Can you take on a new aircraft for us: a police hexacopter with a gimbal camera? Regional police teams want it for searches and crowd watching, flown from a lay-by by one officer. We expect to sell 60 a year. It should cost us no more than about €7,000 each to build. We're a small machining and plastics shop: we don't do carbon or glass laminate, and our biggest printer takes 380 mm.

They want 9 kg ready to fly and 18 minutes of hover at about 990 W. It has to use the packs they already own: 22.2 V, 16 Ah, 194 x 80 x 64 mm, 2.1 kg, with an XT90-S plug. Turning blades must stay inside a 2 m landing mat, and the whole thing under 700 mm tall. It travels in the back of a patrol estate. The biggest piece gets a space of 850 x 700 x 700 mm, and anything loose goes in pockets 500 mm long. One officer should have it ready in five minutes with nothing but what's in their pocket.

The camera must look straight down and at least 25 degrees up, and turn at least 130 degrees to each side of the nose. Its line of sight has to be clear of the airframe from level downwards, and the picture steady in a hover. Allow for a 30 g hood on the lens. We also need a blue light facing forward. Landings get rough, so design for 3 g, taken as 140 N on each leg, and assume it sometimes comes down on one corner. It'll stand in full sun and fly in fair weather, 0 to 40 °C.

## Design

**What the numbers ask for**

The pack holds 22.2 × 16 = 355 Wh, and I want to keep a fifth of it in reserve. At 990 W that leaves 17 minutes, so endurance is tight from the start and every gram counts. The other hard cases are full thrust at an arm's end, a 3 g landing on one corner, and a camera that must see past the landing gear.

**Six discs on a two-metre mat**

Neighbouring motors on a hexagon stand as far apart as the circle's radius. With 30 mm between discs, the mat's limit would allow a 676 mm radius and 646 mm propellers. That would save about 12% of the ideal hover power, but leave no margin at the edge of the mat. I take a 600 mm radius and 570 mm propellers: 1,770 mm over the blades.

Each rotor gives 16.5 N at 3,150 rpm for 0.4 N m, and 36 N at full speed. Torque rises with thrust, so full thrust asks 0.4 × 36/16.5 = 0.87 N m. The 250 rpm/V outrunners are rated for 0.5 N m and peak at 0.9, and drive the propellers directly. That leaves only 3% at the peak, on estimated figures, so the torque at full thrust has to be measured on a bench before release. The blades fold on posts, under light spring friction.

**Arms that leave the body**

Arms that fold sideways would keep the wiring whole. But an arm reaches 352 mm beyond its root and the next root is only 290 mm away, so six folded arms would have to lie at different heights. Arms that plug in avoid this, and each is about 409 mm long.

Each arm is a bought carbon tube, 25 x 1 mm, with a bonded aluminium spigot that slides 48 mm into a 28 mm stub tube. One thumb screw holds it, and a connector inside mates as the arm goes home. At the hub clamp, full thrust bends the stub with 36 N × 440 mm = 15.8 N m, or 20 MPa. Stiffness matters more than strength here. I estimate the first bending mode at 35 Hz, between the dampers and the rotors.

The fairing is ASA, for the sun. Warmed by 40 K its 195 mm grows 0.7 mm, so it stands 1.5 mm off the body and slides on a spigot.

**A hub without laminate**

Two laser-cut 7075 plates, 2 mm thick, hold six milled clamps between them, 32 mm apart. The screws of the upper plate also close the clamps on the stub tubes. The battery stands on the lower plate and through the upper one, under a hinged lid with two quarter-turn latches that a coin opens.

The star-shaped waist would be 604 mm across in one piece. It is printed in three sectors, each about 345 mm long, to suit the printer's 380 mm. The front one carries the blue lamp.

**Landing gear out of the picture**

Fixed legs that keep the camera off the ground stand beside it, across a level sideways view. So the legs swing up. Each pivot lies 22 mm outboard of its leg's axis. At the hard stop, where the leg is level, that puts it 22 mm lower, about 7 mm under the side pod; without the offset it would hit.

A nut on a lead screw lifts the leg by two links. With the gear down the links stand square to the nut's slots. A 140 N landing acts 64 mm outboard of the pivot, which makes 8.9 N m, or 450 N in the links. All of it goes into the slots and none into the screw. A landing on one corner twists the bracket with 140 N × 350 mm = 49 N m, so its neck is a closed tube round the motor.

Raising a leg takes about 1 N m. Near the top the nut moves 17 mm per radian, so it needs about 60 N, or 70 with friction, of its rated 150 N. At 500 rpm and 0.7 mm pitch, the 28 mm stroke takes 5 seconds.

**Gimbal**

Pan, roll and tilt each have a hollow-shaft motor with two bearings, rated for 0.08 N m. A brass weight balances the camera. The 30 g hood, 54 mm ahead of the tilt axis, adds 0.016 N m. Leads run through the shafts, which limits pan to 150 degrees each way. A slip ring would free it, at more cost than the brief's 130 degrees justifies.

Four gel dampers of 2 N/mm carry about 0.6 kg, which gives 18 Hz against 52 Hz from the rotors in hover. They work in compression, and if one tears, the bar above it lands on the deck.

**What gets a mould**

At 60 aircraft a year, injection moulds are kept for pieces that come in sixes: fairings, pods, pod covers and both hands of blade, 360 of each a year. The rubber feet, 240 a year, also get a mould. Dome and belly are vacuum formed on simple tools. Other plastic housings are printed PA12. Clamps, brackets and trunnions are milled, and flat metal is laser cut.

**Wiring**

At 990 W, hover draws about 45 A; at the estimated mass it is 48 A. Two heavy leads run from the battery socket to a round power board under the lower plate, with one outlet for each arm. Power and signal leads run through each arm to a speed controller in the pod. Nylon bushes line the mouths of clamps and spars. The battery plug isolates everything. The main rail has no fuse, since one blown fuse would stop all six rotors. It relies on a protection board in the pack; we must ask whether the teams' packs have one.

**Assembly and service**

Clamps, posts and power board go on the lower plate, then the waist, the retracts and the arms. The upper plate closes the hub. The loaded deck and the belly go on from below, then the gimbal on four posts with one plug. Battery, lid and propellers come last. An arm changes with one thumb screw; a leg, once raised, with one M6 screw.

**Check against the brief**

- **Mass, 9 kg:** missed. I estimate 10.1 kg of parts and 0.5 kg of wiring. Aluminium plates are part of the price of having no laminate. Before release, the 1.6 kg must come out of the metal and plastic parts we make ourselves, a third of their 4.7 kg (10.1 less about 5.4 bought). Whether they can give that much has to be worked out, and it will cost some stiffness, so the arms' 35 Hz must be checked again.
- **Hover, 18 minutes at 990 W:** missed. At 10.6 kg it draws about 1,065 W, which gives 16 minutes with a fifth of the pack left. Half the weight saving would bring 18 minutes, at 947 W and about 9.8 kg; at 9 kg, 1,065 × (9/10.6)^1.5 = 833 W gives 20 minutes, to be confirmed by a timed hover.
- **Battery:** met; the well is 200 x 86 mm and the socket takes the XT90-S.
- **2 m mat:** met, 1,770 mm.
- **Height, 700 mm:** met, 636 mm to the blade screws.
- **Packing:** met. The body with legs is 748 x 636 x 631 mm in a space of 850 x 700 x 700, and an arm about 409 mm with its blades folded back along it, in a 500 mm pocket.
- **Five minutes, pocket tools:** six thumb screws and a coin; time to be tested.
- **Camera travel:** met, with 90 degrees down, 30 up (25 asked) and 150 to each side (130 asked). 
- **Clear line of sight:** met from level down. The raised skids stand about 8 degrees above level at the sides, so a wide zoom setting will show them at the top of the frame.
- **Steady picture:** to be tested.
- **30 g hood:** met, 0.016 of 0.08 N m.
- **Blue light:** met, a 2.4 W lamp behind the blue front window.
- **3 g landing:** missed. At the estimated mass, 3 g is 156 N a leg, not 140. Legs, links and brackets have to be worked out again at that load, then tested by drops, including one corner. Neither this nor the weight saving is in the model yet: it still has the 10.6 kg aircraft, with legs, links and brackets worked out for 140 N.
- **Sun and 0 to 40 °C:** the fairing has room to grow; the whole aircraft is to be tested.
- **€7,000:** not costed. Few moulds, bought tubes and flat plates serve it, but parts, tooling and labour have to be priced before release.

design.py (build123d, millimetres) builds the pieces and their assembly, and ends with product, the parts list, where each made piece names the folder of its shop programs. Its other words: bodies: what moves as one, the first standing still; joins: how the copies of a body hold; joints: a tree, each at 0 in the pose drawn; stops: copies that meet at the end of a range; loops: pins that close a linkage; couples: gears, screws, belts and cables; cables: drawn only; order: each copy with the way it comes from, and how far; show: about six seconds of the product at work; yearly: how many are made in a year; spec: the ratings, loads, sizes and flows of such a product; drives: what moves each axis; tools: tool points with their payload; balances: it walks, flies, swims or balances. Part 1 of 4:

FILE: design.py
"""Police hexacopter: six folding propellers, two retracting legs and a three-axis camera gimbal. The nose points to -y."""

import functools
import math

from build123d import *


# Layout
MOTOR_R = 600
ARM_Z = 548
ARMS = [60 * k for k in range(6)]  # the side arms are at 0 and 180, the front pair at 240 and 300
BAYS = [a + 30 for a in ARMS]
SIDES = [0, 180]
NOSE = 270

# Screws: head diameter, head height, key; clearance and pilot holes
CAP_HEAD = {2: (3.8, 2, 1.5), 2.5: (4.5, 2.5, 2), 3: (5.5, 3, 2.5), 4: (7, 4, 3), 6: (10, 6, 5)}
BUTTON_HEAD = {3: (5.7, 1.65, 2), 4: (7.6, 2.2, 2.5), 5: (9.5, 2.75, 3)}
PAN_HEAD = {2.2: (4.2, 1.8), 2.9: (5.5, 2.4)}
LOCK_NUT, M3_WASHER = (5.5, 2.4, 4), (3.2, 7, 0.5)  # M3: across flats, height of the hexagon and in all; bore, outside, thickness
SUNK_HEAD = 6.72  # ISO 10642 M3
CLEAR = {2: 2.4, 2.5: 2.9, 3: 3.4, 4: 4.5, 6: 6.6}
PILOT = {2.2: 1.75, 2.9: 2.3}
PIN_D = 3  # ISO 8752 spring pins, in drilled holes
WAVE_WASHER, WAVE_GAP = (6.4, 12, 0.5), 0.7  # DIN 137 M6; it presses in a gap of 0.5 to 0.9
LEAD_IN, PRINT_PLAY, GLUE_LINE = 0.5, 0.3, 0.1

# Hub
PLATE_T = 2
STUB_D, STUB_WALL = 28, 1.5  # the tube that each arm plugs into
CLAMP_R, CLAMP_L, CLAMP_W, CLAMP_H = 142, 36, 40, 32
CLAMP_BORE, CLAMP_LIP = STUB_D + 0.05, (22, 2)  # the tube stops on the lip: bore, thickness
CLAMP_WINDOW, CLAMP_WINDOW_R = (18, 24), 4.5
CLAMP_BOLT_Y, CLAMP_PIN_L = 17, 10
CLAMP_BOLTS = [(x, y) for x in (-13.5, 13.5) for y in (-CLAMP_BOLT_Y, CLAMP_BOLT_Y)]
CLAMP_PINS = [(0, -CLAMP_BOLT_Y), (0, CLAMP_BOLT_Y)]  # they aim the arm
CLAMP_BUSH = (CLAMP_LIP[0], 18, 24, 8)  # outside, bore, head, length
SLIT = 2
LOWER_Z = ARM_Z - CLAMP_H / 2 - PLATE_T
UPPER_Z = ARM_Z + CLAMP_H / 2
PLATE_R, PLATE_FLAT = CLAMP_R + CLAMP_L / 2, 42  # twelve sides
POST_R, POST_D = 122, 6
DROP_R = 108  # where each arm's wires pass the lower plate
PLATE_GROMMET = (25, 19, 31, 2)  # hole, bore, flange and its thickness; an XT60 plug passes
TAB_R, TAB_ANGLE = 143, 9  # waist screws, each side of a bay's middle
BAY_WINDOW = (116, 22, 34, 26)  # radius, offset to each side, length, width
CORNER = 4
LOWER_WINDOWS = [(0, 0, 56, 56), (0, 58, 56, 44), (0, -58, 56, 44), (69, 0, 40, 34), (-69, 0, 40, 34), (-62, 40, 18, 18), (-62, -40, 18, 18), (62, -40, 18, 18)]
UPPER_WINDOWS = [(102, 0, 24, 26), (-102, 0, 24, 26), (66, -18, 32, 56), (-66, 28, 32, 36), (-66, -28, 32, 36)]

# Battery, 6S 16 Ah
BATTERY = (80, 194, 64)
PAD_T = 3
BATTERY_Z = LOWER_Z + PLATE_T + PAD_T
WELL = (86, 200)
STRAP_Y, STRAP_W, STRAP_T = 62, 20, 1.2
INLET_R, INLET_ANGLE, INLET, INLET_EARS = 71, 30, (11, 22, 22), 32  # XT90E-M, the male half
INLET_PITCH, INLET_PIN, INLET_FLANGE, INLET_DROP, INLET_SHROUD, INLET_PLUG_H = 11, 4.5, 3, 10, 10, 12
GNSS_AT, GNSS_POST, GNSS, GNSS_HOLES = (-72, 0), 30, (50, 12), [(-12, 0), (12, 0)]

# Boards
BOARD_T = 1.6
PDB_R, PDB_POST = 56, 10
PDB_Z = LOWER_Z - PDB_POST  # its back; the parts hang below
PDB_HOLE_R, PDB_HOLE_ANGLES = 46, (30, 150, 210, 330)
PDB_AUX, PDB_SENSE, PDB_GIMBAL, PDB_PILOT = (5, 45), (-5, 45), (-5, -46), (5, -46)
PDB_FEED_R, PDB_FEED_PITCH, TERMINAL, LUG = 14, 20, (12, 8), (11, 1.5, 24, 3)  # M5 terminal: side, height; lug: ring, tongue, length, height of its barrel
TERMINAL_PITCH, TERMINAL_HOLE = 4.435, 1.85  # its nine pins
XT60, XT60_PITCH, XT60_PINS_R, XT60_HOLE, XT60_PLUG_L = (16, 15.6, 8), 7.2, 41, 2.7, 12
AUX, AUX_Y, AUX_POST = (84, 44), 59, 6  # regulators and retract drivers
AUX_HOLES = [(x, y) for x in (-38, 38) for y in (-18, 18)]
AUX_PORTS = {"feed": (0, 17), "lamp": (-11, 17), "left leg": (-25, 17), "right leg": (25, 17),
             "camera": (-26, -17), "left limits": (-16.5, -16), "logic": (0, -17), "right limits": (16.5, -16), "video": (26, -17)}
LAMP, LAMP_R, LAMP_Z = (96, 34), 170, 551
LAMP_HOLES, LAMP_FEED = [(-40, -12), (40, -12)], (22, -11)

# Deck and avionics
DECK_Z, DECK_R, DECK_POST_R, BELLY_POST = 443, 100, 90, 6
BELLY_WALL = 1.65  # from 2 mm sheet
BELLY_Z = DECK_Z - BELLY_POST - BELLY_WALL
DAMPER_D, DAMPER_H = 15, 15
GIMBAL_EARS = [(x, y) for x in (-52, 52) for y in (-62, 62)]
GIMBAL_DAMPERS = [(x, math.copysign(44, y)) for x, y in GIMBAL_EARS]  # they stand on the deck, and the gimbal's weight presses them
HANGER_W, POST_WAY, BELLY_WAY = 12, 12, 50
FC_DAMPERS = [(x, y) for x in (-30, 30) for y in (-23, 23)]
FC_PLATE = (76, 62)
FC_PLATE_Z = DECK_Z + PLATE_T + DAMPER_H
FC, RADIO, PILOT_BOX, PILOT_BOX_AT = (44, 58, 16), (30, 52, 14), (18, 30, 8), (24, -62)
RADIO_X, RADIO_HOLES = 76, [(0, -21), (0, 21)]
AERIAL, AERIAL_R, AERIAL_ANGLE = (9, 65), 140, 47  # two for each radio hang from the lower plate, which is their ground plane
GIMBAL_BOX, GIMBAL_BOX_HOLES, GIMBAL_BOX_FOOT, GIMBAL_PLUG = (32, 32, 18), [(-24, 0), (24, 0)], 4, (18, 12, 8)

# Waist: a six-pointed star. Its hollow faces sweep round a centre in each bay.
STUB_R = 290
STUB_HALF = (27, 26)  # half width and half height of an arm's root
WAIST_WALL = 1.5
FAN_C = STUB_R / math.cos(math.radians(30))
FAN_R = FAN_C / 2 - STUB_HALF[0]
# angle about that centre, top, bottom, width of the upper and of the lower shoulder
WAIST_ROWS = [(0, 579, 507, 22, 11), (10, 579, 507, 23, 12), (20, 579, 507, 24, 16), (30, 579, 508.5, 25, 21),
              (40, 578.5, 514, 26, 25), (50, 577, 519, 26, 26), (60, 574, 522, 26, 26)]
WAIST_OPEN = (163, 178)  # radii of the top and bottom openings
SEAM = 0.3  # three sectors, to fit the printer
SPIGOT_L, SPIGOT_PLAY = 12, 0.2
LOCK_R, LOCK_Z, LOCK_D, LOCK_H = 261, 578.5, 16, 3.5
LOCK_L, LOCK_BOSS = 25, 10
WINDOW = (80, 547, 576, 8)  # lamp: half width, bottom, top, corner cut
LENS_LAP = 3

# Lid and belly
RIM_R, RIM_Z, RIM_TOP = 169, 579.5, 588.5
RIM_BORE, RIM_WALL, RIM_FOOT = 141, 1.5, 4
DOME_R, DOME_Z, DOME_TOP, DOME_SHOULDER = 153, 591, 631, 4
DOME_WALL = 1.85  # from 2 mm sheet
FRAME_BORE, FRAME_Z, FRAME_TOP, FRAME_LAP = 138, 589.5, 608, 5
GASKET_R, GASKET_T, GROOVE_Z = (143, 148), 5, 586  # the lid's frame squeezes it by 30%
HINGE_Y, HINGE_Z, HINGE_R, HINGE_BORE, LEAF_W, LUG_W = 161, 593, 4, 3.3, 26, 6.5
LEAF_SLOPE, LEAF_END, LEAF_SCREWS, LID_OPEN = 25, 124, [(-8, 131), (8, 131)], 100
LEAF_PAD, LEAF_BACKING, LUG_X = (72, 34, 2), 1.6, LEAF_W / 2 + M3_WASHER[2]
HINGE_SPRING, HINGE_SPRING_FITTED = (3.2, 8, 0.5, 0.7), 0.6  # bore, outside, thickness, free height; 250 N on two nylon washers brake the lid with 0.4 N m
LATCHES, LATCH_R = [210, 330], 123  # with the hinge they hold the lid at three even places
LATCH_HEAD, LATCH_BARREL, LATCH_FLATS, LATCH_NUT = (14, 1.5), 10, 8.5, (13, 3)
LATCH_PANEL, LATCH_GRIP, LATCH_CAM = 6, 16, (18, 8, 2)  # depths under the head; reach, width, thickness
LATCH_SQUARE, LATCH_SCREW = 4.5, 8  # the spindle's square turns the cam
KEEPER, KEEPER_RAMP = (12, 26, 20, 3.5), 1.5  # from, to, width, thickness
STAY_ANGLE = 150
BELLY_R, BELLY_TOP, BELLY_FLAT, BELLY_KNEE = 183, 506.5, 102, (136, 449)
BELLY_LIP = (501, 10, 80)  # from this height the wall turns up, on this radius, to this slope

# Arms and pods. An arm's spigot plugs into its stub tube, and the thumb screw runs through the tube into the spigot.
SPAR_D, SPAR_WALL = 25, 1  # carbon tube
SPAR_BORE, SPAR_BUSH = SPAR_D + 0.05, (18, 24.6, 8)  # bush: bore, head, length
STUB_END, STUB_BORE = STUB_R - 2, 25.5
STUB_L = STUB_END - (CLAMP_R - CLAMP_L / 2 + CLAMP_LIP[1])
ARM_NOSE, ARM_COLLAR, ARM_TAIL = (STUB_BORE - 0.05, 48), 3, (SPAR_D - 2 * SPAR_WALL - GLUE_LINE, 30)  # diameter, length
ARM_BORES, ARM_WEB = (22, 11, 20.5), 8  # in the nose, the web and the tail; the web takes the screw's thread
PLUG_SEAT, SOCKET_CARRIER_L, PLUG_GAP = ARM_NOSE[1] + LOCK_R - STUB_END - ARM_WEB / 2, 19, 0.5  # the collar stops the arm before the plug bottoms
STUB_SEAT = ARM_NOSE[1] + PLUG_GAP + SOCKET_CARRIER_L
NECK_R, NECK_HALF = 487, (20, 23)  # the seam between fairing and pod
ROOT_GAP = 1.5  # in the sun the fairing outgrows its spar and slides along the waist's spigot
CREASE = (0.12, 0.26)  # how sharply the sides lean back from the crease, at the root and at the seam
SKIN = 1.5
CREASE_R, WALL_R = 2, 1  # the radius inside the crease, and where the outer walls of the pod meet
DRAFT = math.tan(math.radians(0.8))
POD_D, POD_BORE, POD_TOP = 84.6, 80, 47  # heights are from the arm's axis
POD_SLANT, POD_FLOOR = 12, -28
LEDGE_X, LEDGE_T, LEDGE_R = 19, 2, 0.5  # a larger radius at its root would sink the face outside
POD_BOLTS = [(24, -10), (24, 10)]
COVER_POST, COVER_LIP = 9.4, 3
VENTS = [(-34, 24), (-28, 42), (-22, 52), (-16, 60), (-7, 40), (-1, 40), (5, 40), (11, 40), (34, 24)]  # place and length
VENT_W = 2.5
SEAT_X, SEAT_RING, SEAT_TOP, SEAT_T, SEAT_END = (-33, -16), 15.5, 23, 5, 29
SEAT_EAR, SEAT_HOLE = (20.5, -8, 12), 14
PINCH_Y, PINCH_Z, PINCH_THREAD, PINCH_DRILL = 16.5, -7, 8.5, 10.5
SEAT_MID = sum(SEAT_X) / 2
SPAR_FROM = STUB_END + ARM_COLLAR
SPAR_L = MOTOR_R + SEAT_X[1] - SPAR_FROM
ESC, ESC_X, ESC_Z, ESC_EARS, ESC_EAR_T = (26, 48, 9), 2, -21, 56, 1.5
MOTOR_PLUG, MOTOR_PLUG_AT, PHASE_PITCH = (16, 10, 8), (5, -10), 5  # on the controller

# Rotor motor, from its base
BELL_D, BELL_TOP_D, BELL_SKIRT, BELL_CONE, BELL_TOP = 74, 66, 7, 24, 38
MOTOR_H, MOTOR_SHAFT, MOTOR_STUD = 40, 6, 8.5
MOTOR_BASE, MOTOR_TUBE, STATOR = (62, 6), (20, 27), (66, 8)
MOTOR_PCD, PROP_PCD = 32, 15  # four M3 each
MOTOR_BEARING, MOTOR_BEARINGS_AT = (6, 13, 5), (1, 22)  # 686
MOTOR_Z = ARM_Z + SEAT_TOP

# Propeller, from the motor's seat
PROP_D, PROP_PARKED = 570, 3
HUB_BOSS, HUB_BAR, HUB_EYE = (21, 3), (70, 16, 4), 25
PIVOT_X, PIVOT_D = 28, 6.3
WASHER = (6.4, 12, 1.6)
BLADE_SPRING, BLADE_SPRING_GAP = (7.4, 9.6, 0.28), 2  # bore, outside, strip; 4 high when free, so 30 to 40 N over the stack's tolerances
ROOT_W, ROOT_T, ROOT_END = 18, 5.8, 55
YOKE, YOKE_WAY = (68, 12, 3), 7.2  # the hub's screws pass through the yoke
HUB_TOP = HUB_BOSS[1] + HUB_BAR[2]
BLADE_Z = HUB_TOP + WASHER[2] + ROOT_T / 2
YOKE_Z = HUB_TOP + ROOT_T + 2 * WASHER[2] + BLADE_SPRING_GAP
# radius, chord, angle, thickness
BLADE_ROWS = [(50, 15, 4, 3.0), (62, 21, 10, 3.3), (80, 31, 16, 3.3), (105, 36, 16, 3.0), (145, 35, 13, 2.6),
              (190, 30, 10, 2.2), (235, 23, 8, 1.8), (268, 15, 7, 1.4), (PROP_D / 2, 7, 6, 1.1)]
BLADE_FOLD = (147.5, 159)  # backward until it meets the hub, forward until it meets the other blade
BLADE_AXIS = 0.35  # share of the chord ahead of the pivot line
BLADE_TAIL = 0.7  # the thinnest trailing edge that the mould fills
BLADE_CAMBER = 0.3  # as a share of the section's thickness

# Legs. In a leg's frame the pivot is the origin and the leg runs down -z.
TRACK, SKID_D, SKID_L, SKID_WALL = 600, 22, 724, 1
FOOT_D, FOOT_L, FOOT_Y, FOOT_MOUTH = 36, 48, 350, 27
FOOT_BORE = 21.4  # it stretches over the skid
LEAN, LEG_D = 10, 35
LEG_WALL = 1  # carbon tube
KNEE_Z = 506.5
LEG_OFFSET, RETRACT = 22, 80  # the pivot lies outboard, so that the raised leg clears the pod
LEG_L = (KNEE_Z - LEG_OFFSET * math.sin(math.radians(LEAN)) - FOOT_D / 2) / math.cos(math.radians(LEAN))
KNEE_X = TRACK / 2 + LEG_OFFSET * math.cos(math.radians(LEAN)) - LEG_L * math.sin(math.radians(LEAN))
KNEE_PIN, KNEE_BORE, KNEE_BUSH, KNUCKLE_R, KNUCKLE_SLOPE = (6, CLAMP_W), 6.02, (8, 8, 12, 1), 7.5, 35  # bush: outside, length, flange and its thickness
TRUNNION_W, TRUNNION_LOW, HUB_R, EYE_R, HEAD_SEAT = 24, -6, 7, 5.5, (11, 6)
HORN_R, HORN_W, HORN_GAP, HORN_PIN, HORN_BORE = 20, 17, 5, (6, 10), 5.97  # the pins are a press fit
LINK_L, LINK_R, LINK_T, LINK_BORE, LINK_PLAY = 16.5, 6.5, 4, 6.05, 0.2  # the eye on the nut passes over the trunnion's hub
NUT_SLOT, NUT_RISE, SCREW_PITCH = 9, 14, 0.7
NUT_D, NUT_L, MAGNET = NUT_SLOT - 0.06, CLAMP_W - 0.6, (4, 2)
OVERRUN, HALL_LEAD = 1.5, 2.5  # the motor is cut this far before the slot's ends; a Hall switch closes this far ahead of the magnet
LIMIT_BOARD, LIMIT_X, LIMIT_HOLES, LIMIT_PLUG = (65, 14), 4.5, [(-28.5, 0), (28.5, 0)], (-3, 0)
BRACKET_Z, BRACKET_WALL, BRACKET_END = (4, 26.5), (-25, -22), (33, 37)  # from the pivot: heights, the motor's wall, the tie
BRACKET_NECK, BRACKET_FLANGE, FORK_FROM, SET_SCREW_Y = 20, 7, -29, -16.5
FORK = (-TRUNNION_W / 2 - KNEE_BUSH[3], TRUNNION_W / 2 + KNEE_BUSH[3] + WAVE_GAP)
GEAR_MOTOR, GEAR_BOSS, GEAR_HOLES, LEAD_L = (16, 58), 6, 11, 55
SOCKET_NECK, SOCKET_SLEEVE, SOCKET_END = (26, 4), (39, 20), (37.5, 60)  # diameter, depth
SOCKET_SEAT, SOCKET_ROOM, SOCKET_KEY, KEY_HOLE = 22, (24, 13), 9.5, PIN_D + 0.1
SOCKET_BREAK = 0.3  # on both edges of its mouth
LEG_TUBE_L = 450
LEG_END = LEG_L + TRUNNION_LOW - SOCKET_SEAT - LEG_TUBE_L  # above the skid's axis
COLLAR, SLEEVE = (41, 12, 58), (28, 60)  # diameter, from, to; diameter, length
TEE_WEB = 5

# Gimbal. Roll and tilt cross ahead of the pan axis, so that each axis passes through the centre of the mass that it turns.
GIMBAL_PLATE_Z, GIMBAL_EAR, GIMBAL_HUB = DECK_Z - DAMPER_H - PLATE_T, 20, 64
PAN_NECK = (24, 9)
CABLE_BUSH, NECK_BORE = (9, 7, 11, 10.5), 10.5  # outside, bore, head, length
DRUM_D, DRUM_H = 38, 26
DRUM_BASE, DRUM_PCD, DRUM_BORE = 9, 16, 7  # four M2.5 on each face
DRUM_BEARING, DRUM_BEARINGS_AT = (10, 15, 4), (9, 16.5)  # 6700
PAN_Z = GIMBAL_PLATE_Z - PAN_NECK[1]
EYE_Z, PAN_BACK = 321, 16
YAW_W, YAW_NECK, YAW_T = 36, (22, 8), 12
ROLL_FACE, ROLL_T, ROLL_H = 53, 13, 18
TILT_FACE, TILT_CUP, TILT_END = 17, 44, 67
CASE_WALL, MOUNT_WALL, CAP_D, CAP_RIM = 1.6, 3, 22, (26, 0.8)
CASE, CASE_X, CASE_R = (59, 52), -16.5, 4
CASE_FACE, CASE_BACK = 15, 37  # from the tilt axis: the joint with the front, and the half-round back
ROLL, ROLL_ROOM = 40, 48.5  # fully rolled, the case rises no higher than this, and passes under the yaw arm
WEIGHT, WEIGHT_Y, WEIGHT_BOLTS = (38, 8, 16), 29.5, (-4.5, 4.5)  # brass; it balances tilt and roll
FRONT_T, BARREL, GLASS = 3, (44, 54), (40, 9)  # barrel: diameter, reach; glass: diameter, rise
CASE_BOLTS = [(x, z) for x in (-25, 25) for z in (-21.5, 21.5)]
MODULE, MODULE_LENS, MODULE_BOLTS = (38, 40, 38), (26, 36), [(-11.5, -11.5), (11.5, 11.5)]

CUT = Mode.SUBTRACT
UP = (Align.CENTER, Align.CENTER, Align.MIN)


def polar(radius, angle, across=0):
    """The point at that radius and angle, moved sideways by across."""
    c, s = math.cos(math.radians(angle)), math.sin(math.radians(angle))
    return radius * c - across * s, radius * s + across * c


def circle_of(pcd, count=4, start=45):
    return [polar(pcd / 2, start + 360 * k / count) for k in range(count)]


def rods(d, z0, z1, at=((0, 0),), plane=Plane.XY, mode=Mode.ADD):
    """Round bosses, from z0 to z1 above a plane."""
    with Locations(*[plane.location * Pos(x, y, z0) for x, y in at]):
        Cylinder(d / 2, z1 - z0, align=UP, mode=mode)


def holes(d, z0, z1, at=((0, 0),), plane=Plane.XY):
    rods(d, z0, z1, at, plane, CUT)


def lead_in(d, z, way, at=((0, 0),), plane=Plane.XY, size=LEAD_IN):
    """A 45 degree chamfer on the mouth of a hole that opens at z toward way (1 or -1)."""
    with Locations(*[plane.location * Pos(x, y, z - way * size) * Rot(90 - 90 * way, 0, 0) for x, y in at]):
        Cone(d / 2, d / 2 + size, size, align=UP, mode=CUT)


def turned(*points, mode=Mode.ADD):
    """A body of revolution about z, from its half section (radius, z)."""
    revolve(Face(Wire.make_polygon([(r, 0, z) for r, z in points])), Axis.Z, mode=mode)


def sleeve(outside, bore, length, z=0):
    with BuildPart() as part:
        rods(outside, z, z + length)
        if bore:
            holes(bore, z, z + length)
    return part.part


FROM_BEHIND = Plane((0, 0, 0), x_dir=(1, 0, 0), z_dir=(0, 1, 0))  # its z runs aft, along +y


# ---------------------------------------------------------------- waist, lid and belly

def shoulder(point, width, height, lean):
    """Control points of a quarter section, from the side crease to the flat of the top or bottom."""
    return [point(0, 0), point(lean * width, height / 2), point(width / 2, height), point(width, height)]


@functools.cache
def flank(inset):
    """The waist between two stubs, or the room that lies inset inside it. The bay's middle is +x."""
    wires = []
    for angle, top, bottom, upper, lower in [(-r[0], *r[1:]) for r in WAIST_ROWS[:0:-1]] + WAIST_ROWS:
        def point(u, z):
            x, y = polar(FAN_R + inset + u, 180 - angle)
            return Vector(FAN_C + x, y, ARM_Z + z)
        back = 75 + 2 * inset
        above = shoulder(point, upper - inset, top - ARM_Z - inset, CREASE[0])
        below = shoulder(point, lower - inset, bottom - ARM_Z + inset, CREASE[0])
        corners = [above[-1], point(back, top - ARM_Z - inset), point(back, bottom - ARM_Z + inset), below[-1]]
        wires.append(Wire([Edge.make_bezier(*above), *(Edge.make_line(a, b) for a, b in zip(corners, corners[1:])), Edge.make_bezier(*below[::-1])]))
    return Solid.make_loft(wires)


def arm_section(radius, inset, origin=0, blend=0):
    """The lens section of an arm at that radius, in a frame whose origin lies on the arm's axis at radius origin. blend rounds its two creases."""
    share = (radius - STUB_R) / (NECK_R - STUB_R)
    width, height = (a + (b - a) * share - inset for a, b in zip(STUB_HALF, NECK_HALF))
    lean = CREASE[0] + (CREASE[1] - CREASE[0]) * share
    quarters = []
    for side, up in ((1, 1), (-1, 1), (-1, -1), (1, -1)):
        points = shoulder(lambda u, z: Vector(radius - origin, side * (width - u), z), width, up * height, lean)
        quarters.append(Edge.make_bezier(*points[::side * up]))
    lens = Face(Wire(quarters))
    return lens.fillet_2d(blend, [v for v in lens.vertices() if abs(v.Z) < 0.01]).outer_wire() if blend else Wire(quarters)


def arm_body(start, end, inset, origin=0, blend=0):
    return Solid.make_loft([arm_section(r, inset, origin, blend) for r in (start, end)], ruled=True)


def wedge(a0, a1, gap=0):
    """All that lies between two angles about the hub, less a gap along the first."""
    sign = math.copysign(1, a1 - a0)
    corners = [polar(60, a0, sign * gap), polar(400, a0, sign * gap), polar(400, a1), polar(60, a1)]
    return Solid.extrude(Face(Wire.make_polygon([(x, y, 480) for x, y in corners])), (0, 0, 120))


def lamp_window(grow):
    half, bottom, top, cut = WINDOW
    right = [(half + grow - cut, bottom - grow), (half + grow, bottom - grow + 2 * cut), (half + grow, top + min(grow, 1))]
    outline = right + [(-y, z) for y, z in right[::-1]]
    return Solid.extrude(Face(Wire.make_polygon([(LAMP_R + 2, y, z) for y, z in outline])), (70, 0, 0))


@functools.cache
def bay_shell():
    """The skin between two stubs' centre planes, with the tabs that reach under the lower plate."""
    tabs = [polar(TAB_R, a) for a in (-TAB_ANGLE, TAB_ANGLE)]
    with BuildPart() as room:
        add(flank(WAIST_WALL))
        with BuildSketch(Plane.XY.offset(480)):
            RegularPolygon(STUB_R - 3, 6, major_radius=False)
        extrude(amount=120, mode=Mode.INTERSECT)
        with Locations(*[Rot(0, 0, a) * Pos(TAB_R + 35, 0, LOWER_Z - 9) for a in (-TAB_ANGLE, TAB_ANGLE)]):
            Box(70, 3, 8.5, align=UP, mode=CUT)
    with BuildPart() as bay:
        add(flank(0))
        add(room.part, mode=CUT)
        locks = [Rot(0, 0, a) * Pos(LOCK_R, 0, 0) for a in (-30, 30)]
        add([place * sleeve(LOCK_D, 0, 6, LOCK_Z - 6) for place in locks])
        add([place * sleeve(LOCK_BOSS, 0, LOCK_Z - ARM_Z, ARM_Z) for place in locks])
        add([place * sleeve(CLEAR[4], 0, LOCK_Z - ARM_Z, ARM_Z) for place in locks], mode=CUT)
        add([place * Pos(0, 0, ARM_Z) * Rot(0, 90, 0) * sleeve(CLAMP_BORE, 0, 2 * LOCK_BOSS, -LOCK_BOSS) for place in locks], mode=CUT)  # a saddle on the stub tube
        add(wedge(-30, 30), mode=Mode.INTERSECT)
        holes(2 * WAIST_OPEN[0], UPPER_Z, UPPER_Z + 30)
        holes(2 * WAIST_OPEN[1], BELLY_TOP - 10, LOWER_Z - 12)
        rods(8, LOWER_Z - 10, LOWER_Z, tabs)
        holes(PILOT[2.9], LOWER_Z - 10, LOWER_Z, tabs)
    return bay.part


def waist_sector(middle, plain):
    """A third of the waist: a whole bay, a stub on each side of it at -30 and 30 degrees, and half a plain bay beyond each stub."""
    planes = {a: Plane((0, 0, 0), z_dir=(*polar(1, a + 90), 0)) for a in (-30, 30)}
    wings = [(plain & wedge(0, 2 * a, SEAM / 2)).mirror(plane) for a, plane in planes.items()]
    inner = lambda face: face.geom_type == GeomType.PLANE and any(abs(face.center().dot(p.z_dir)) < 0.01 for p in planes.values())
    with BuildPart() as spigot:
        add(arm_body(STUB_R - 1, STUB_R + SPIGOT_L, SKIN + PRINT_PLAY))
        holes(STUB_D + 2, STUB_R, STUB_R + SPIGOT_L, plane=Plane.YZ)
        lead_in(STUB_D + 2, STUB_R + SPIGOT_L, 1, plane=Plane.YZ)
    stubs = [Rot(0, 0, a) * Pos(0, 0, ARM_Z) for a in planes]
    with BuildPart() as sector:
        add(Solid(Shell([face for part in (middle, *wings) for face in part.faces() if not inner(face)])))
        add([stub * spigot.part for stub in stubs])
        add([stub * arm_body(STUB_R - 4, STUB_R + SPIGOT_L - 2, SKIN + PRINT_PLAY + WAIST_WALL) for stub in stubs], mode=CUT)
    return sector.part


def make_front_waist():
    mounts = [(y, LAMP_Z + z) for y, z in LAMP_HOLES]
    with BuildPart() as bosses:
        rods(7, LAMP_R, LAMP_R + 50, mounts, Plane.YZ)
        add(flank(WAIST_WALL / 2), mode=Mode.INTERSECT)
    with BuildPart() as bay:
        add(bay_shell())
        add(bosses.part)
        add(lamp_window(0), mode=CUT)
        holes(PILOT[2.9], LAMP_R, LAMP_R + 11, mounts, Plane.YZ)
    return waist_sector(bay.part, bay_shell())


@functools.cache
def make_right_waist():
    with BuildPart() as bay:
        add(bay_shell())
        with Locations(Rot(0, 0, -30) * Pos(KNEE_X + BRACKET_END[1] + 1, 0, KNEE_Z + BRACKET_Z[1] + 1)):  # the retract hangs through this slot
            Box(110, CLAMP_W + 13, 40, align=(Align.MAX, Align.CENTER, Align.MAX), mode=CUT)
    return waist_sector(bay.part, bay.part)


def make_left_waist():
    with BuildPart() as sector:
        add(make_right_waist())
        mirror(about=Plane.XZ, mode=Mode.REPLACE)
    return sector.part


def make_lamp_lens():
    """Flush with the waist, with a flange that is glued behind the window's edge."""
    with BuildPart() as rebate:
        add(lamp_window(LENS_LAP + 1))
        add(lamp_window(-PRINT_PLAY), mode=CUT)
        add(flank(WAIST_WALL + 0.1), mode=CUT)
    with BuildPart() as lens:
        add(lamp_window(LENS_LAP))
        with Locations((LAMP_R, 0, WINDOW[2] - 0.5)):
            Box(200, 200, 10, align=UP, mode=CUT)
        add(flank(0), mode=Mode.INTERSECT)
        add(flank(2 * WAIST_WALL), mode=CUT)
        add(rebate.part, mode=CUT)
        rods(2 * (FAN_R + 16.5), LOWER_Z, RIM_Z, [(FAN_C, 0)], mode=Mode.INTERSECT)
    return lens.part


def dome_sphere():
    """Radius and centre height of the dome's crown."""
    r, rise = DOME_R - DOME_SHOULDER, DOME_TOP - DOME_Z - DOME_SHOULDER - 0.5
    radius = (r * r + rise * rise) / (2 * rise)
    return radius, DOME_TOP - radius


def dome_body(inset, below=0):
    """The solid under the dome's outside, or inset inside it, carried on below its edge."""
    radius, centre = dome_sphere()
    knee = math.degrees(math.asin((DOME_R - DOME_SHOULDER) / radius))
    crown = [(x, centre + z) for x, z in (polar(radius - inset, 90 - a) for a in (0, knee / 2, knee))]
    with BuildPart() as body:
        with BuildSketch(Plane.XZ):
            with BuildLine():
                arc = ThreePointArc(*crown)
                edge = TangentArc(arc @ 1, (DOME_R - inset, DOME_Z), tangent=arc % 1)
                skirt = [(DOME_R - inset + below * 0.1, DOME_Z - below)] if below else []
                Polyline(edge @ 1, *skirt, (0, DOME_Z - below), crown[0])
            make_face()
        revolve(axis=Axis.Z)
    return body.part


def on_dome(x, y, inset=0):
    """A place on the dome's crown whose z points out along the normal."""
    radius, centre = dome_sphere()
    normal = Vector(x, y, math.sqrt(radius ** 2 - x * x - y * y)).normalized()
    return Plane(Vector(0, 0, centre) + normal * (radius - inset), z_dir=normal)


def latch_plane(angle):
    """Where a latch's head lies on the dome; its x points down the slope, toward the keeper."""
    place = on_dome(*polar(LATCH_R, angle))
    return Plane(place.origin, Vector(polar(1, angle + 90)).cross(place.z_dir), place.z_dir)


def double_d(grow, z0, z1, plane=Plane.XY, mode=Mode.ADD):
    """The section of a latch's barrel."""
    with BuildSketch(plane.offset(z0)) as section:
        Circle(LATCH_BARREL / 2 + grow)
        Rectangle(2 * LATCH_BARREL, LATCH_FLATS + 2 * grow, mode=Mode.INTERSECT)
    extrude(section.sketch, amount=z1 - z0, mode=mode)


DOME_HOLES = [(3.2, on_dome(x, y)) for x, y in LEAF_SCREWS] + [(LATCH_BARREL + 0.5, latch_plane(a)) for a in LATCHES]
LEAF_SEAT = DOME_WALL + GLUE_LINE + LEAF_BACKING


def make_dome():
    with BuildPart() as dome:
        add(dome_body(0))
        add(dome_body(DOME_WALL, 1), mode=CUT)
        for d, place in DOME_HOLES:
            holes(d, -4, 1, plane=place)
    return dome.part


def belly_body(inset, above=0):
    """The solid inside the belly's outside, or inset within it, carried on above its edge."""
    slope = math.degrees(math.atan2(BELLY_TOP - BELLY_KNEE[1], BELLY_R - BELLY_KNEE[0]))
    start, radius, steep = BELLY_LIP
    rising = lambda point, angle, z: point + Vector(polar((z - point.Y) / math.sin(math.radians(angle)), angle))
    knee = Vector(BELLY_KNEE) + Vector(polar(inset, slope + 90))
    centre = rising(Vector(BELLY_KNEE), slope, start) + Vector(polar(radius, slope + 90))
    with BuildPart() as body:
        with BuildSketch(Plane.XZ):
            with BuildLine():
                TangentArc((BELLY_FLAT, BELLY_Z + inset), knee, tangent=(1, 0))
                lip = CenterArc(centre, radius - inset, slope - 90, steep - slope)
                Line(knee, lip @ 0)
                edge = rising(lip @ 1, steep, BELLY_TOP + above)
                Polyline(lip @ 1, edge, (0, edge.Y), (0, BELLY_Z + inset), (BELLY_FLAT, BELLY_Z + inset))
            make_face()
        revolve(axis=Axis.Z)
    return body.part


BELLY_HOLES = [(CLEAR[3], [polar(DECK_POST_R, a) for a in BAYS]), (POST_WAY, GIMBAL_EARS), (BELLY_WAY, [(0, 0)])]  # air comes in at the middle and leaves by the retracts' slots


def make_belly():
    with BuildPart() as belly:
        add(belly_body(0))
        add(belly_body(BELLY_WALL, 1), mode=CUT)
        for d, places in BELLY_HOLES:
            holes(d, BELLY_Z - 1, BELLY_Z + 4, places)
    return belly.part


def make_lid_rim():
    w, land, foot_z = RIM_WALL, DOME_R + 1.5, UPPER_Z + PLATE_T
    lip, groove = WAIST_OPEN[0] - 0.5, (GASKET_R[0] - 0.5, GASKET_R[1] + 0.5)
    start, end, wide, thick = KEEPER
    with BuildPart() as rim:
        turned((RIM_R, RIM_Z), (RIM_R, RIM_Z + 1), (land, RIM_TOP), (RIM_BORE, RIM_TOP), (RIM_BORE, RIM_Z + 2), (groove[0], RIM_Z + 2), (groove[0], GROOVE_Z - w),
               (groove[1] + w, GROOVE_Z - w), (groove[1] + w, RIM_TOP - w), (land - 0.5, RIM_TOP - w), (lip - w, RIM_Z + 3.6), (lip - w, RIM_Z - 3), (lip, RIM_Z - 3), (lip, RIM_Z))
        with BuildSketch(*[Plane(Rot(0, 0, a) * Plane.XZ.location) for a in BAYS]):
            Polygon((POST_R - 5, foot_z), (RIM_BORE + 3.5, foot_z), (RIM_BORE + 3.5, GROOVE_Z - 1), (RIM_BORE - 0.5, GROOVE_Z - 1),
                    (RIM_BORE - 0.5, foot_z + 10), (RIM_BORE - 7, foot_z + RIM_FOOT), (POST_R - 5, foot_z + RIM_FOOT), align=None)
        extrude(amount=5, both=True)
        holes(CLEAR[3], foot_z, foot_z + RIM_FOOT, [polar(POST_R, a) for a in BAYS])
        with BuildSketch(*[Plane(latch_plane(a).location * Pos(start, 0, -LATCH_GRIP) * Plane.YZ.location) for a in LATCHES]):  # the cam climbs the ramp and draws the lid down
            side = [(LATCH_CAM[1] / 2, 0), (wide / 2, KEEPER_RAMP), (wide / 2, thick)]
            Polygon(*side, *[(-y, z) for y, z in side[::-1]], align=None)
        extrude(amount=end - start)
        turned((groove[0], GROOVE_Z), (groove[1], GROOVE_Z), (groove[1], RIM_TOP), (groove[0], RIM_TOP), mode=CUT)
        with BuildSketch(Plane.YZ.offset(LUG_X), Plane.YZ.offset(-LUG_X - LUG_W)):
            with Locations((HINGE_Y, HINGE_Z)):
                Circle(HINGE_R + 0.5)
            Polygon((HINGE_Y - 4.5, HINGE_Z), (HINGE_Y - 4.5, RIM_TOP - 2), (RIM_R - 2, RIM_Z + 1), (RIM_R - 2, HINGE_Z - 4), (HINGE_Y + 4.5, HINGE_Z), align=None)
        extrude(amount=LUG_W)
        stop = [Vector(HINGE_Y, HINGE_Z) + Vector(polar(HINGE_R, 90 - LEAF_SLOPE - LID_OPEN, s)) for s in (2, 6.5)]
        with BuildSketch(Plane.YZ):  # the open lid leans on this ramp
            Polygon((stop[0].X, RIM_Z + 1), (RIM_R - 0.6, RIM_Z + 0.5), (RIM_R - 0.6, stop[1].Y), stop[1], stop[0], align=None)
        extrude(amount=LEAF_W / 2 + 2, both=True)
        holes(HINGE_BORE, -LEAF_W, LEAF_W, [(HINGE_Y, HINGE_Z)], Plane.YZ)
    return rim.part


def make_lid_gasket():
    with BuildPart() as gasket:
        with BuildSketch():
            Circle(GASKET_R[1])
            Circle(GASKET_R[0], mode=CUT)
        extrude(amount=GASKET_T)
    return gasket.part


def make_hinge_leaf():
    pivot = Vector(HINGE_Y, HINGE_Z)
    back = [pivot + Vector(polar(HINGE_R, 90 - LEAF_SLOPE, s)) for s in (0, (HINGE_Y - LEAF_END) / math.cos(math.radians(LEAF_SLOPE)))]
    with BuildPart() as pad:  # spreads the hinge's load over the thin dome
        with BuildSketch(Plane.XY.offset(DOME_Z)):
            with Locations((0, LEAF_END + 2)):
                RectangleRounded(LEAF_PAD[0], LEAF_PAD[1], 10)
        extrude(amount=DOME_TOP - DOME_Z)
        add(dome_body(-LEAF_PAD[2]), mode=Mode.INTERSECT)
    with BuildPart() as leaf:
        with BuildSketch(Plane.YZ):
            with Locations(pivot):
                Circle(HINGE_R)
            Polygon(back[0], back[1], (LEAF_END - 3, DOME_Z + 1), (HINGE_Y, DOME_Z + 1), align=None)
        extrude(amount=LEAF_W / 2, both=True)
        add(pad.part)
        add(dome_body(-0.05, 1), mode=CUT)
        holes(HINGE_BORE, -LEAF_W, LEAF_W, [(HINGE_Y, HINGE_Z)], Plane.YZ)
        for x, y in LEAF_SCREWS:
            holes(PILOT[2.9], -1, 10, plane=on_dome(x, y))
    return leaf.part


def make_lid_frame():
    """A channel that is glued into the dome's edge and closes with it to a stiff ring."""
    w, skin, high = RIM_WALL, DOME_WALL + GLUE_LINE, DOME_TOP - FRAME_Z
    with BuildPart() as lining:  # the lap and the pad under the hinge
        rods(2 * FRAME_BORE + w, FRAME_Z, DOME_TOP)
        holes(2 * (FRAME_BORE - FRAME_LAP), FRAME_Z, DOME_TOP)
        with Locations((0, LEAF_END + 2, FRAME_Z)):
            Box(LEAF_PAD[0], 20, high, align=UP)
        add(dome_body(LEAF_SEAT, 2), mode=CUT)
    with BuildPart() as frame:
        turned((FRAME_BORE, FRAME_Z), (DOME_R, FRAME_Z), (DOME_R, DOME_TOP), (GASKET_R[1], DOME_TOP), (GASKET_R[1], FRAME_Z + w), (FRAME_BORE + w, FRAME_Z + w),
               (FRAME_BORE + w, DOME_TOP), (FRAME_BORE, DOME_TOP))
        add(lining.part)
        with BuildSketch(*[latch_plane(a).offset(-LATCH_PANEL) for a in LATCHES]):
            with Locations((5, 0)):
                RectangleRounded(32, 28, 5)
        extrude(amount=LATCH_PANEL)
        add(dome_body(skin, 1), mode=Mode.INTERSECT)
        split(bisect_by=Plane.XY.offset(FRAME_TOP), keep=Keep.BOTTOM)
        turned((FRAME_BORE, FRAME_Z), (DOME_R, FRAME_Z), (DOME_R, DOME_Z - GLUE_LINE), (FRAME_BORE, DOME_Z - GLUE_LINE))
        for x, y in LEAF_SCREWS:
            holes(3.2, -LEAF_SEAT - 1, 0, plane=on_dome(x, y))
        for a in LATCHES:
            double_d(PRINT_PLAY, -LATCH_PANEL, 0, latch_plane(a), CUT)
        holes(3, FRAME_BORE - 1, FRAME_BORE + w + 1, [(0, DOME_Z + 2.5)], Plane(Rot(0, 0, STAY_ANGLE) * Plane.YZ.location))  # the stay's stop sleeve catches behind it
    return frame.part


# ---------------------------------------------------------------- arms and pods

def make_arm_fairing():
    """Its origin lies on the arm's axis at the stub's end."""
    step = SKIN + SPIGOT_PLAY
    with BuildPart() as fairing:
        add(arm_body(STUB_R + ROOT_GAP, NECK_R - SEAM, 0, STUB_R))
        add(arm_body(NECK_R - 1, NECK_R + SPIGOT_L, step, STUB_R, CREASE_R))
        add(fairing_room(), mode=CUT)
    return fairing.part


def fairing_room(grow=0):
    step = SKIN + SPIGOT_PLAY
    rows = [(STUB_R - 1, SKIN), (NECK_R - 6, SKIN), (NECK_R - 1, SKIN + step), (NECK_R + SPIGOT_L + 1, SKIN + step)]
    return Solid.make_loft([arm_section(r, inset - grow, STUB_R, CREASE_R) for r, inset in rows], ruled=True)


POD_BASE = Plane(Pos(0, 0, POD_FLOOR) * Rot(0, -POD_SLANT, 0))  # the slanted bottom, deeper toward the hub
LEDGE_Z = SEAT_TOP - SEAT_T
POD_DEEP = -45


def pod_barrel(inset=0):
    r = POD_D / 2 - inset
    with BuildPart() as barrel:
        turned((0, POD_DEEP), (r + POD_DEEP * DRAFT, POD_DEEP), (r, 0), (r - POD_TOP * DRAFT, POD_TOP), (0, POD_TOP))
    return barrel.part


def spar_way():
    """The drafted hole by which the spar enters the pod."""
    return Solid.make_cone(SPAR_D / 2 + 0.4, SPAR_D / 2 + 0.15, 14, Plane.YZ.offset(-POD_D / 2 - 6))


def make_pod():
    """Its origin is where the motor's axis crosses the arm's."""
    r, mid = POD_BORE / 2, LEDGE_Z - LEDGE_T / 2
    on_barrel = lambda p: abs(math.hypot(p.X, p.Y) + abs(p.Z) * DRAFT - POD_D / 2) < 0.02
    with BuildPart() as neck:
        add(arm_body(NECK_R + 0.1, MOTOR_R - 25, 0, MOTOR_R, WALL_R))
        add(arm_body(NECK_R - 1, MOTOR_R - 24, SKIN, MOTOR_R, CREASE_R), mode=CUT)
    with BuildPart() as room:
        turned((0, POD_DEEP), (r + (mid - POD_DEEP) * DRAFT, POD_DEEP), (r, mid), (r + (POD_TOP - mid) * DRAFT, POD_TOP), (0, POD_TOP))
        with Locations((LEDGE_X, 0, mid)):
            Box(POD_D, POD_D, LEDGE_T, align=(Align.MIN, Align.CENTER, Align.CENTER), mode=CUT)
        fillet([e for e in room.edges().filter_by(GeomType.CIRCLE) if abs(abs(e.center().Z - mid) - LEDGE_T / 2) < 0.01], LEDGE_R)
    with BuildPart() as pod:
        add(pod_barrel())
        add(neck.part)
        add(room.part, mode=CUT)
        fillet([e for e in pod.edges().filter_by(GeomType.BSPLINE) if all(on_barrel(e @ t) for t in (0, 0.5, 1))], WALL_R)  # round the neck, inside and out
        split(bisect_by=POD_BASE)
        add(spar_way(), mode=CUT)
        holes(CLEAR[3], 0, SEAT_TOP, POD_BOLTS)
    return pod.part


def cover_wells(grow=0):
    """The drafted wells by which the two screws reach the ledge."""
    top = LEDGE_Z - LEDGE_T - 2
    return [Solid.make_cone(3.1 + grow + (top - POD_DEEP) * DRAFT, 3.1 + grow, top - POD_DEEP + grow, Plane((x, y, POD_DEEP))) for x, y in POD_BOLTS]


def make_pod_cover():
    top, lip = LEDGE_Z - LEDGE_T, POD_BORE / 2 + 0.3
    ears = [(ESC_X, y * ESC_EARS / 2) for y in (-1, 1)]
    with BuildPart() as cover:
        turned((lip - 1.8, POD_DEEP), (lip + 0.3, POD_DEEP), (lip - 0.4, 0), (lip - 1.1, 0))
        split(bisect_by=POD_BASE.offset(COVER_LIP - 0.2), keep=Keep.BOTTOM)
        with BuildPart() as floor:
            rods(POD_D - 0.8, POD_DEEP, 0)
            split(bisect_by=POD_BASE, keep=Keep.BOTTOM)
        with Locations(*[(x, y, POD_DEEP) for x, y in POD_BOLTS]):
            Cone(COVER_POST / 2 + (top - POD_DEEP) * DRAFT, COVER_POST / 2, top - POD_DEEP, align=UP)
        with Locations(*[(x, y, POD_DEEP) for x, y in ears]):
            Cone(2.6 + (ESC_Z - POD_DEEP) * DRAFT, 2.6, ESC_Z - POD_DEEP, align=UP)
        split(bisect_by=POD_BASE.offset(-SKIN))
        add(cover_wells(), mode=CUT)
        holes(CLEAR[3], top - 3, top, POD_BOLTS)
        with Locations(*[(x, y, ESC_Z - 6) for x, y in ears]):
            Cone(PILOT[2.2] / 2 - 0.08, PILOT[2.2] / 2 + 0.05, 6, align=UP, mode=CUT)
        with BuildSketch(Plane.XY.offset(POD_DEEP)):
            for x, length in VENTS:
                with Locations((x, 0)):
                    SlotOverall(length, VENT_W, rotation=90)
        extrude(amount=-POD_DEEP, mode=CUT)
    return cover.part


# ---------------------------------------------------------------- propellers

PROP_BOLTS = circle_of(PROP_PCD, start=0)


def blade_section(radius, chord, angle, thick, hand):
    """A cambered aerofoil with a round nose, thickest at a third of its chord. hand is 1 for a blade that turns anticlockwise, seen from above."""
    def point(share, rise):
        y = (BLADE_AXIS - share) * chord
        return Vector(radius - PIVOT_X, hand * y, y * math.tan(math.radians(angle)) + rise)
    tail = BLADE_TAIL / 2
    camber, swell = 4 * BLADE_CAMBER * thick, 1.3 * thick - tail
    skin = Edge.make_bezier(point(1, -tail), point(0, camber - swell), point(-1 / 3, -4 / 3 * camber), point(0, camber + swell), point(1, tail))
    return Wire([skin, Edge.make_line(point(1, tail), point(1, -tail))])


def blade(hand):
    """Its origin is the middle of the pivot hole. Blades are paired within 0.05 g, and each propeller is balanced on the bench and goes on whole."""
    with BuildPart() as part:
        with BuildSketch():
            Circle(ROOT_W / 2)
            Rectangle(ROOT_END - PIVOT_X, ROOT_W, align=(Align.MIN, Align.CENTER))
        extrude(amount=ROOT_T / 2, both=True)
        for face in (Plane.XY.offset(ROOT_T / 2), Plane.XY.offset(-ROOT_T / 2)):  # cored from both sides
            with BuildSketch(face):
                with Locations((14.5, -3.6), (14.5, 3.6)):
                    SlotOverall(13, 4.4)
            extrude(amount=1.6, both=True, mode=CUT)
        add(Solid.make_loft([blade_section(*row, hand) for row in BLADE_ROWS]))
        holes(PIVOT_D + 0.2, -ROOT_T, ROOT_T)
    return part.part


def make_left_hand_blade():
    return blade(-1)


def make_right_hand_blade():
    return blade(1)


def hub_outline():
    with BuildSketch() as bar:
        SlotOverall(HUB_BAR[0], HUB_BAR[1])
        Circle(HUB_EYE / 2)
        fillet([v for v in bar.vertices() if abs(v.X) < HUB_EYE / 2 - 1], 6.5)
    return bar.sketch


def make_prop_hub():
    posts, outline = [(-PIVOT_X, 0), (PIVOT_X, 0)], hub_outline()
    with BuildPart() as hub:
        with BuildSketch(Plane.XY.offset(HUB_BOSS[1])):
            add(outline)
        extrude(amount=HUB_BAR[2])
        rods(HUB_BOSS[0], 0, HUB_BOSS[1])
        rods(PIVOT_D, HUB_TOP, YOKE_Z, posts)
        holes(4, 0, YOKE_Z, posts)
        holes(MOTOR_SHAFT, 0, HUB_TOP)
        lead_in(MOTOR_SHAFT, 0, -1)
        holes(CLEAR[3], 0, HUB_TOP, PROP_BOLTS)
        lead_in(CLEAR[3], HUB_TOP, 1, PROP_BOLTS, size=(SUNK_HEAD - CLEAR[3]) / 2)
    return hub.part


def make_prop_yoke():
    with BuildPart() as yoke:
        with BuildSketch():
            SlotOverall(YOKE[0], YOKE[1])
            with Locations((-PIVOT_X, 0), (PIVOT_X, 0)):
                Circle(CLEAR[4] / 2, mode=CUT)
            with Locations(*PROP_BOLTS):
                Circle(YOKE_WAY / 2, mode=CUT)
        extrude(amount=YOKE[2])
    return yoke.part

# ---------------------------------------------------------------- legs

def make_leg_socket():
    """Bonded to the leg. Its origin is the middle of the face that bears on the trunnion."""
    (neck, neck_z), (sleeve, sleeve_z), (end, end_z) = SOCKET_NECK, SOCKET_SLEEVE, SOCKET_END
    bore = (LEG_D + GLUE_LINE) / 2
    with BuildPart() as socket:
        turned((0, 0), (neck / 2 - LEAD_IN, 0), (neck / 2, -LEAD_IN), (neck / 2, -neck_z), (sleeve / 2 - 2, -neck_z - 5), (sleeve / 2, -sleeve_z),
               (end / 2, -end_z), (bore, -end_z), (bore, -SOCKET_SEAT), (SOCKET_ROOM[0] / 2, -SOCKET_SEAT), (SOCKET_ROOM[0] / 2, -SOCKET_ROOM[1]), (0, -SOCKET_ROOM[1]))
        chamfer(socket.edges().group_by(Axis.Z)[0], SOCKET_BREAK)
        holes(6, -SOCKET_SEAT, 0)
        holes(KEY_HOLE, -5, 0, [(SOCKET_KEY, 0)])
    return socket.part


def make_tee():
    """Bonded to leg and skid. Its origin lies on the skid's axis."""
    d, low, high = COLLAR
    with BuildPart() as tee:
        turned((0, low - 8), (SLEEVE[0] / 2 - 3, low - 8), (d / 2, low), (d / 2, high - 1), (d / 2 - 1, high), (0, high))
        rods(SLEEVE[0], -SLEEVE[1] / 2, SLEEVE[1] / 2, plane=Plane.XZ)
        with BuildSketch(Plane.YZ):  # gussets
            Polygon((1 - SLEEVE[1] / 2, low), (SLEEVE[1] / 2 - 1, low), (d / 2 - 1, high - 4), (1 - d / 2, high - 4), align=None)
        extrude(amount=TEE_WEB / 2, both=True)
        holes(LEG_D + 2 * GLUE_LINE, LEG_END, high)
        lead_in(LEG_D + 2 * GLUE_LINE, high, 1)
        holes(SKID_D + 2 * GLUE_LINE, -SLEEVE[1], SLEEVE[1], plane=Plane.XZ)
        for way in (-1, 1):
            lead_in(SKID_D + 2 * GLUE_LINE, way * SLEEVE[1] / 2, way, plane=Plane.XZ)
    return tee.part


FOOT_FLOOR = SKID_L / 2 - FOOT_Y


def make_foot():
    r, half, bore = FOOT_D / 2, FOOT_L / 2, FOOT_BORE / 2
    with BuildPart() as foot:
        with BuildSketch(Plane.XZ):
            with BuildLine():
                RadiusArc((0, half), (r, half - r), r)
                Line((r, half - r), (r, r - half))
                TangentArc((r, r - half), (FOOT_MOUTH / 2, -half), tangent=(0, -1))
                Polyline((FOOT_MOUTH / 2, -half), (bore + 1, -half), (bore, 1 - half), (bore, FOOT_FLOOR), (0, FOOT_FLOOR), (0, half))
            make_face()
        revolve(axis=Axis.Z)
    return foot.part


# ---------------------------------------------------------------- gimbal; the origin of its arms and case is where roll and tilt cross

YAW_TOP = PAN_Z - DRUM_H - EYE_Z
YAW_BACK = ROLL_FACE + DRUM_H
TILT_BASE = TILT_FACE + DRUM_H
DRUM_BOLTS = circle_of(DRUM_PCD)


def yaw_body(inset):
    top, front, back, r = YAW_TOP - YAW_NECK[1] - inset, YAW_BACK + (MOUNT_WALL if inset else 0), YAW_BACK + YAW_T + 2 - inset, YAW_W / 2 - inset
    under = YAW_TOP - YAW_NECK[1] - YAW_T + inset
    with BuildPart() as body:
        with BuildSketch(Plane.YZ) as side:
            Polygon((PAN_BACK - r, under), (PAN_BACK + r + inset + 8, under), (front, under - 12), (front, -r), (back, -r), (back, top - 14),
                    (PAN_BACK + r + inset, top), (PAN_BACK - r, top), align=None)
            fillet([v for v in side.vertices() if abs(v.X - back) < 0.01 and v.Y > 0], 22 - inset)
            fillet([v for v in side.vertices() if abs(v.X - front) < 0.01 and v.Y > 0], 9 + inset)
        extrude(amount=r, both=True)
        fillet([e for e in body.edges().filter_by(Axis.Z) if e.center().Y < PAN_BACK], r - 0.5)
        fillet([e for e in body.edges().filter_by(Axis.Y) if e.center().Z < 0], r - 0.5)
    return body.part


def make_yaw_arm():
    under, pan = YAW_TOP - YAW_NECK[1] - YAW_T, Plane((0, PAN_BACK, 0))
    with BuildPart() as arm:
        add(yaw_body(0))
        add(yaw_body(CASE_WALL), mode=CUT)
        rods(YAW_NECK[0], YAW_TOP - YAW_NECK[1] - 1, YAW_TOP, plane=pan)
        holes(DRUM_BORE + 1, under + 5, YAW_TOP, plane=pan)
        holes(CLEAR[2.5], under + 5, YAW_TOP, DRUM_BOLTS, pan)
        holes(CAP_D, under, under + 3, plane=pan)
        holes(DRUM_BORE + 3, YAW_BACK, YAW_BACK + 5, plane=FROM_BEHIND)
        holes(CLEAR[2.5], YAW_BACK, YAW_BACK + 5, DRUM_BOLTS, FROM_BEHIND)
        holes(CAP_D, YAW_BACK + 5, YAW_BACK + 20, plane=FROM_BEHIND)
    return arm.part


def roll_body(inset):
    wall = MOUNT_WALL if inset else 0
    front, back, near, far = ROLL_FACE - ROLL_T + inset, ROLL_FACE - wall, TILT_BASE + wall, TILT_BASE + ROLL_T - inset
    with BuildPart() as body:
        with BuildSketch() as plan:
            Polygon((0, front), (near, front), (near, 0), (far, 0), (far, back), (0, back), align=None)
            fillet([v for v in plan.vertices() if abs(v.X - far) < 0.01 and v.Y > 0], 26 - inset)
            fillet([v for v in plan.vertices() if abs(v.X - near) < 0.01 and v.Y > 0], 13 + inset)
        extrude(amount=ROLL_H / 2 - inset, both=True)
        rods(DRUM_D - 2 * inset, front, back, plane=FROM_BEHIND)
        rods(TILT_CUP - 2 * inset, near, TILT_END - inset, plane=Plane.YZ)
    return body.part


def make_roll_arm():
    with BuildPart() as arm:
        add(roll_body(0))
        add(roll_body(CASE_WALL), mode=CUT)
        for plane, z0, z1 in ((FROM_BEHIND, ROLL_FACE - 5, ROLL_FACE), (Plane.YZ, TILT_BASE, TILT_BASE + 5)):
            holes(DRUM_BORE + 3, z0, z1, plane=plane)
            holes(CLEAR[2.5], z0, z1, DRUM_BOLTS, plane)
        holes(CAP_D, ROLL_FACE - ROLL_T, ROLL_FACE - 5, plane=FROM_BEHIND)
        holes(CAP_D, TILT_BASE + 5, TILT_END, plane=Plane.YZ)
    return arm.part


CASE_SIDE = CASE_X + CASE[0] / 2
LENS_AXIS = Plane((CASE_X, 0, 0), x_dir=(1, 0, 0), z_dir=(0, -1, 0))  # its z runs forward


def case_body(inset):
    """The camera's case, or the room inside it, which is open to the front. A cone about the tilt axis takes off its far rear corner."""
    wide, half, left, slope = CASE[0] - 2 * inset, CASE[1] / 2 - inset, CASE_SIDE - CASE[0], math.tan(math.radians(ROLL))
    swept = (ROLL_ROOM - inset) / math.cos(math.radians(ROLL))
    with BuildPart() as corner:
        with Locations((left, 0, 0)):
            Box(-left, 2 * CASE_BACK, 2 * CASE[1], align=(Align.MIN, Align.MIN, Align.CENTER))
        add(Solid.make_cone(swept + left * slope, swept, -left, Plane.YZ.offset(left).rotated((180, 0, 0))), mode=CUT)
    with BuildPart() as body:
        with BuildSketch(Plane.YZ.offset(CASE_X)):
            with Locations((CASE_BACK - CASE[1] / 2, 0)):
                Circle(half)
                Rectangle(CASE_FACE + CASE_BACK - CASE[1] / 2, 2 * half, align=(Align.MAX, Align.CENTER))
        extrude(amount=wide / 2, both=True)
        fillet([e for side in body.faces().filter_by(Axis.X) for e in side.edges() if e.center().Y > 1 - CASE_FACE], CASE_R - inset)
        add(corner.part, mode=CUT)
    return body.part


def make_camera_case():
    with BuildPart() as room:
        add(case_body(CASE_WALL))
        with BuildSketch(LENS_AXIS.offset(CASE_FACE)):
            with Locations(*CASE_BOLTS):
                RectangleRounded(6.4, 6.4, 2)
        extrude(amount=-12, mode=CUT)
    with BuildPart() as case:
        add(case_body(0))
        rods(DRUM_D + 1, CASE_SIDE, TILT_FACE, plane=Plane.YZ)
        add(room.part, mode=CUT)
        with Locations((CASE_SIDE - MOUNT_WALL, WEIGHT_Y, 0)):  # the counterweight's seat
            Box(MOUNT_WALL - 1, *WEIGHT[1:], align=(Align.MIN, Align.CENTER, Align.CENTER))
        holes(DRUM_PCD + 7, CASE_X, TILT_FACE - MOUNT_WALL, plane=Plane.YZ)
        holes(DRUM_BORE + 1, 0, TILT_FACE, plane=Plane.YZ)
        holes(CLEAR[2.5], 0, TILT_FACE, DRUM_BOLTS, Plane.YZ)
        holes(CAP_D, CASE_X - CASE[0] / 2, CASE_X, plane=Plane.YZ)
        holes(CLEAR[3], CASE_X, CASE_SIDE, [(WEIGHT_Y, z) for z in WEIGHT_BOLTS], Plane.YZ)
        holes(PILOT[2.2], CASE_FACE - 9, CASE_FACE, CASE_BOLTS, LENS_AXIS)
    return case.part


def make_camera_front():
    d, reach = BARREL
    with BuildPart() as front:
        with BuildSketch(LENS_AXIS.offset(CASE_FACE)):
            RectangleRounded(CASE[0] - 2 * PRINT_PLAY, CASE[1], CASE_R)
        extrude(amount=FRONT_T)
        rods(d, CASE_FACE, reach, plane=LENS_AXIS)
        holes(d - 5, CASE_FACE + FRONT_T, reach, plane=LENS_AXIS)
        holes(GLASS[0] + 0.2, reach - 2, reach, plane=LENS_AXIS)
        holes(MODULE_LENS[0] + 0.4, CASE_FACE, reach, plane=LENS_AXIS)
        holes(CLEAR[2], CASE_FACE, CASE_FACE + FRONT_T, CASE_BOLTS + MODULE_BOLTS, LENS_AXIS)
    return front.part


def make_counterweight():
    """Sawn from flat bar. Its origin is the middle of the end that is screwed to the case."""
    with BuildPart() as weight:
        Box(*WEIGHT, align=(Align.MAX, Align.CENTER, Align.CENTER))
        holes(3, -6, 0, [(0, z) for z in WEIGHT_BOLTS], Plane.YZ)
        holes(2.5, -8, 0, [(0, z) for z in WEIGHT_BOLTS], Plane.YZ)
    return weight.part


def make_hanger_bar():
    """It lies on two dampers and carries two of the gimbal's posts. Should the dampers tear, it lands on the deck."""
    (_, post), (_, damper) = GIMBAL_EARS[-1], GIMBAL_DAMPERS[-1]
    with BuildPart() as bar:
        with BuildSketch():
            SlotCenterToCenter(2 * post, HANGER_W, rotation=90)
            with Locations((0, -post), (0, post)):
                Circle(CLEAR[3] / 2, mode=CUT)
            with Locations((0, -damper), (0, damper)):
                Circle(CLEAR[4] / 2, mode=CUT)
            SlotOverall(2 * damper - 20, HANGER_W / 2, rotation=90, mode=CUT)
        extrude(amount=PLATE_T)
    return bar.part


def make_gimbal_plate():
    with BuildPart() as plate:
        with BuildSketch() as cross:
            Circle(GIMBAL_HUB / 2)
            for x, y in GIMBAL_EARS[2:]:
                SlotCenterPoint((0, 0), (x, y), GIMBAL_EAR)
            fillet([v for v in cross.vertices() if abs(math.hypot(v.X, v.Y) - GIMBAL_HUB / 2) < 0.01 and abs(v.Y) > 1], 8)
            with Locations(*GIMBAL_EARS, *GIMBAL_BOX_HOLES):
                Circle(CLEAR[3] / 2, mode=CUT)
            with Locations(*DRUM_BOLTS):
                Circle(CLEAR[2.5] / 2, mode=CUT)
            Circle(CABLE_BUSH[0] / 2 + 0.1, mode=CUT)
        extrude(amount=PLATE_T)
    return plate.part


def make_pan_neck():
    with BuildPart() as neck:
        rods(PAN_NECK[0], 0, PAN_NECK[1])
        chamfer(neck.edges().filter_by(GeomType.CIRCLE), LEAD_IN)
        holes(NECK_BORE, 0, PAN_NECK[1])
        holes(CLEAR[2.5], 0, PAN_NECK[1], DRUM_BOLTS)
    return neck.part



def polar_all(radius, angles):
    return [polar(radius, a) for a in angles]


def clamp_holes(places, arms=ARMS):
    return [polar(CLAMP_R + x, a, y) for a in arms for x, y in places]


POSTS, DECK_POSTS, PDB_HOLES = polar_all(POST_R, BAYS), polar_all(DECK_POST_R, BAYS), polar_all(PDB_HOLE_R, PDB_HOLE_ANGLES)
TABS = polar_all(TAB_R, [a + s for a in BAYS for s in (-TAB_ANGLE, TAB_ANGLE)])
INLET_AT = Rot(0, 0, INLET_ANGLE) * Pos(INLET_R, 0, 0)
GROMMETS = polar_all(DROP_R, ARMS) + [polar(INLET_R, INLET_ANGLE)]
AERIALS = polar_all(AERIAL_R, (180 - AERIAL_ANGLE, 180 + AERIAL_ANGLE, AERIAL_ANGLE, -AERIAL_ANGLE))  # control, then video
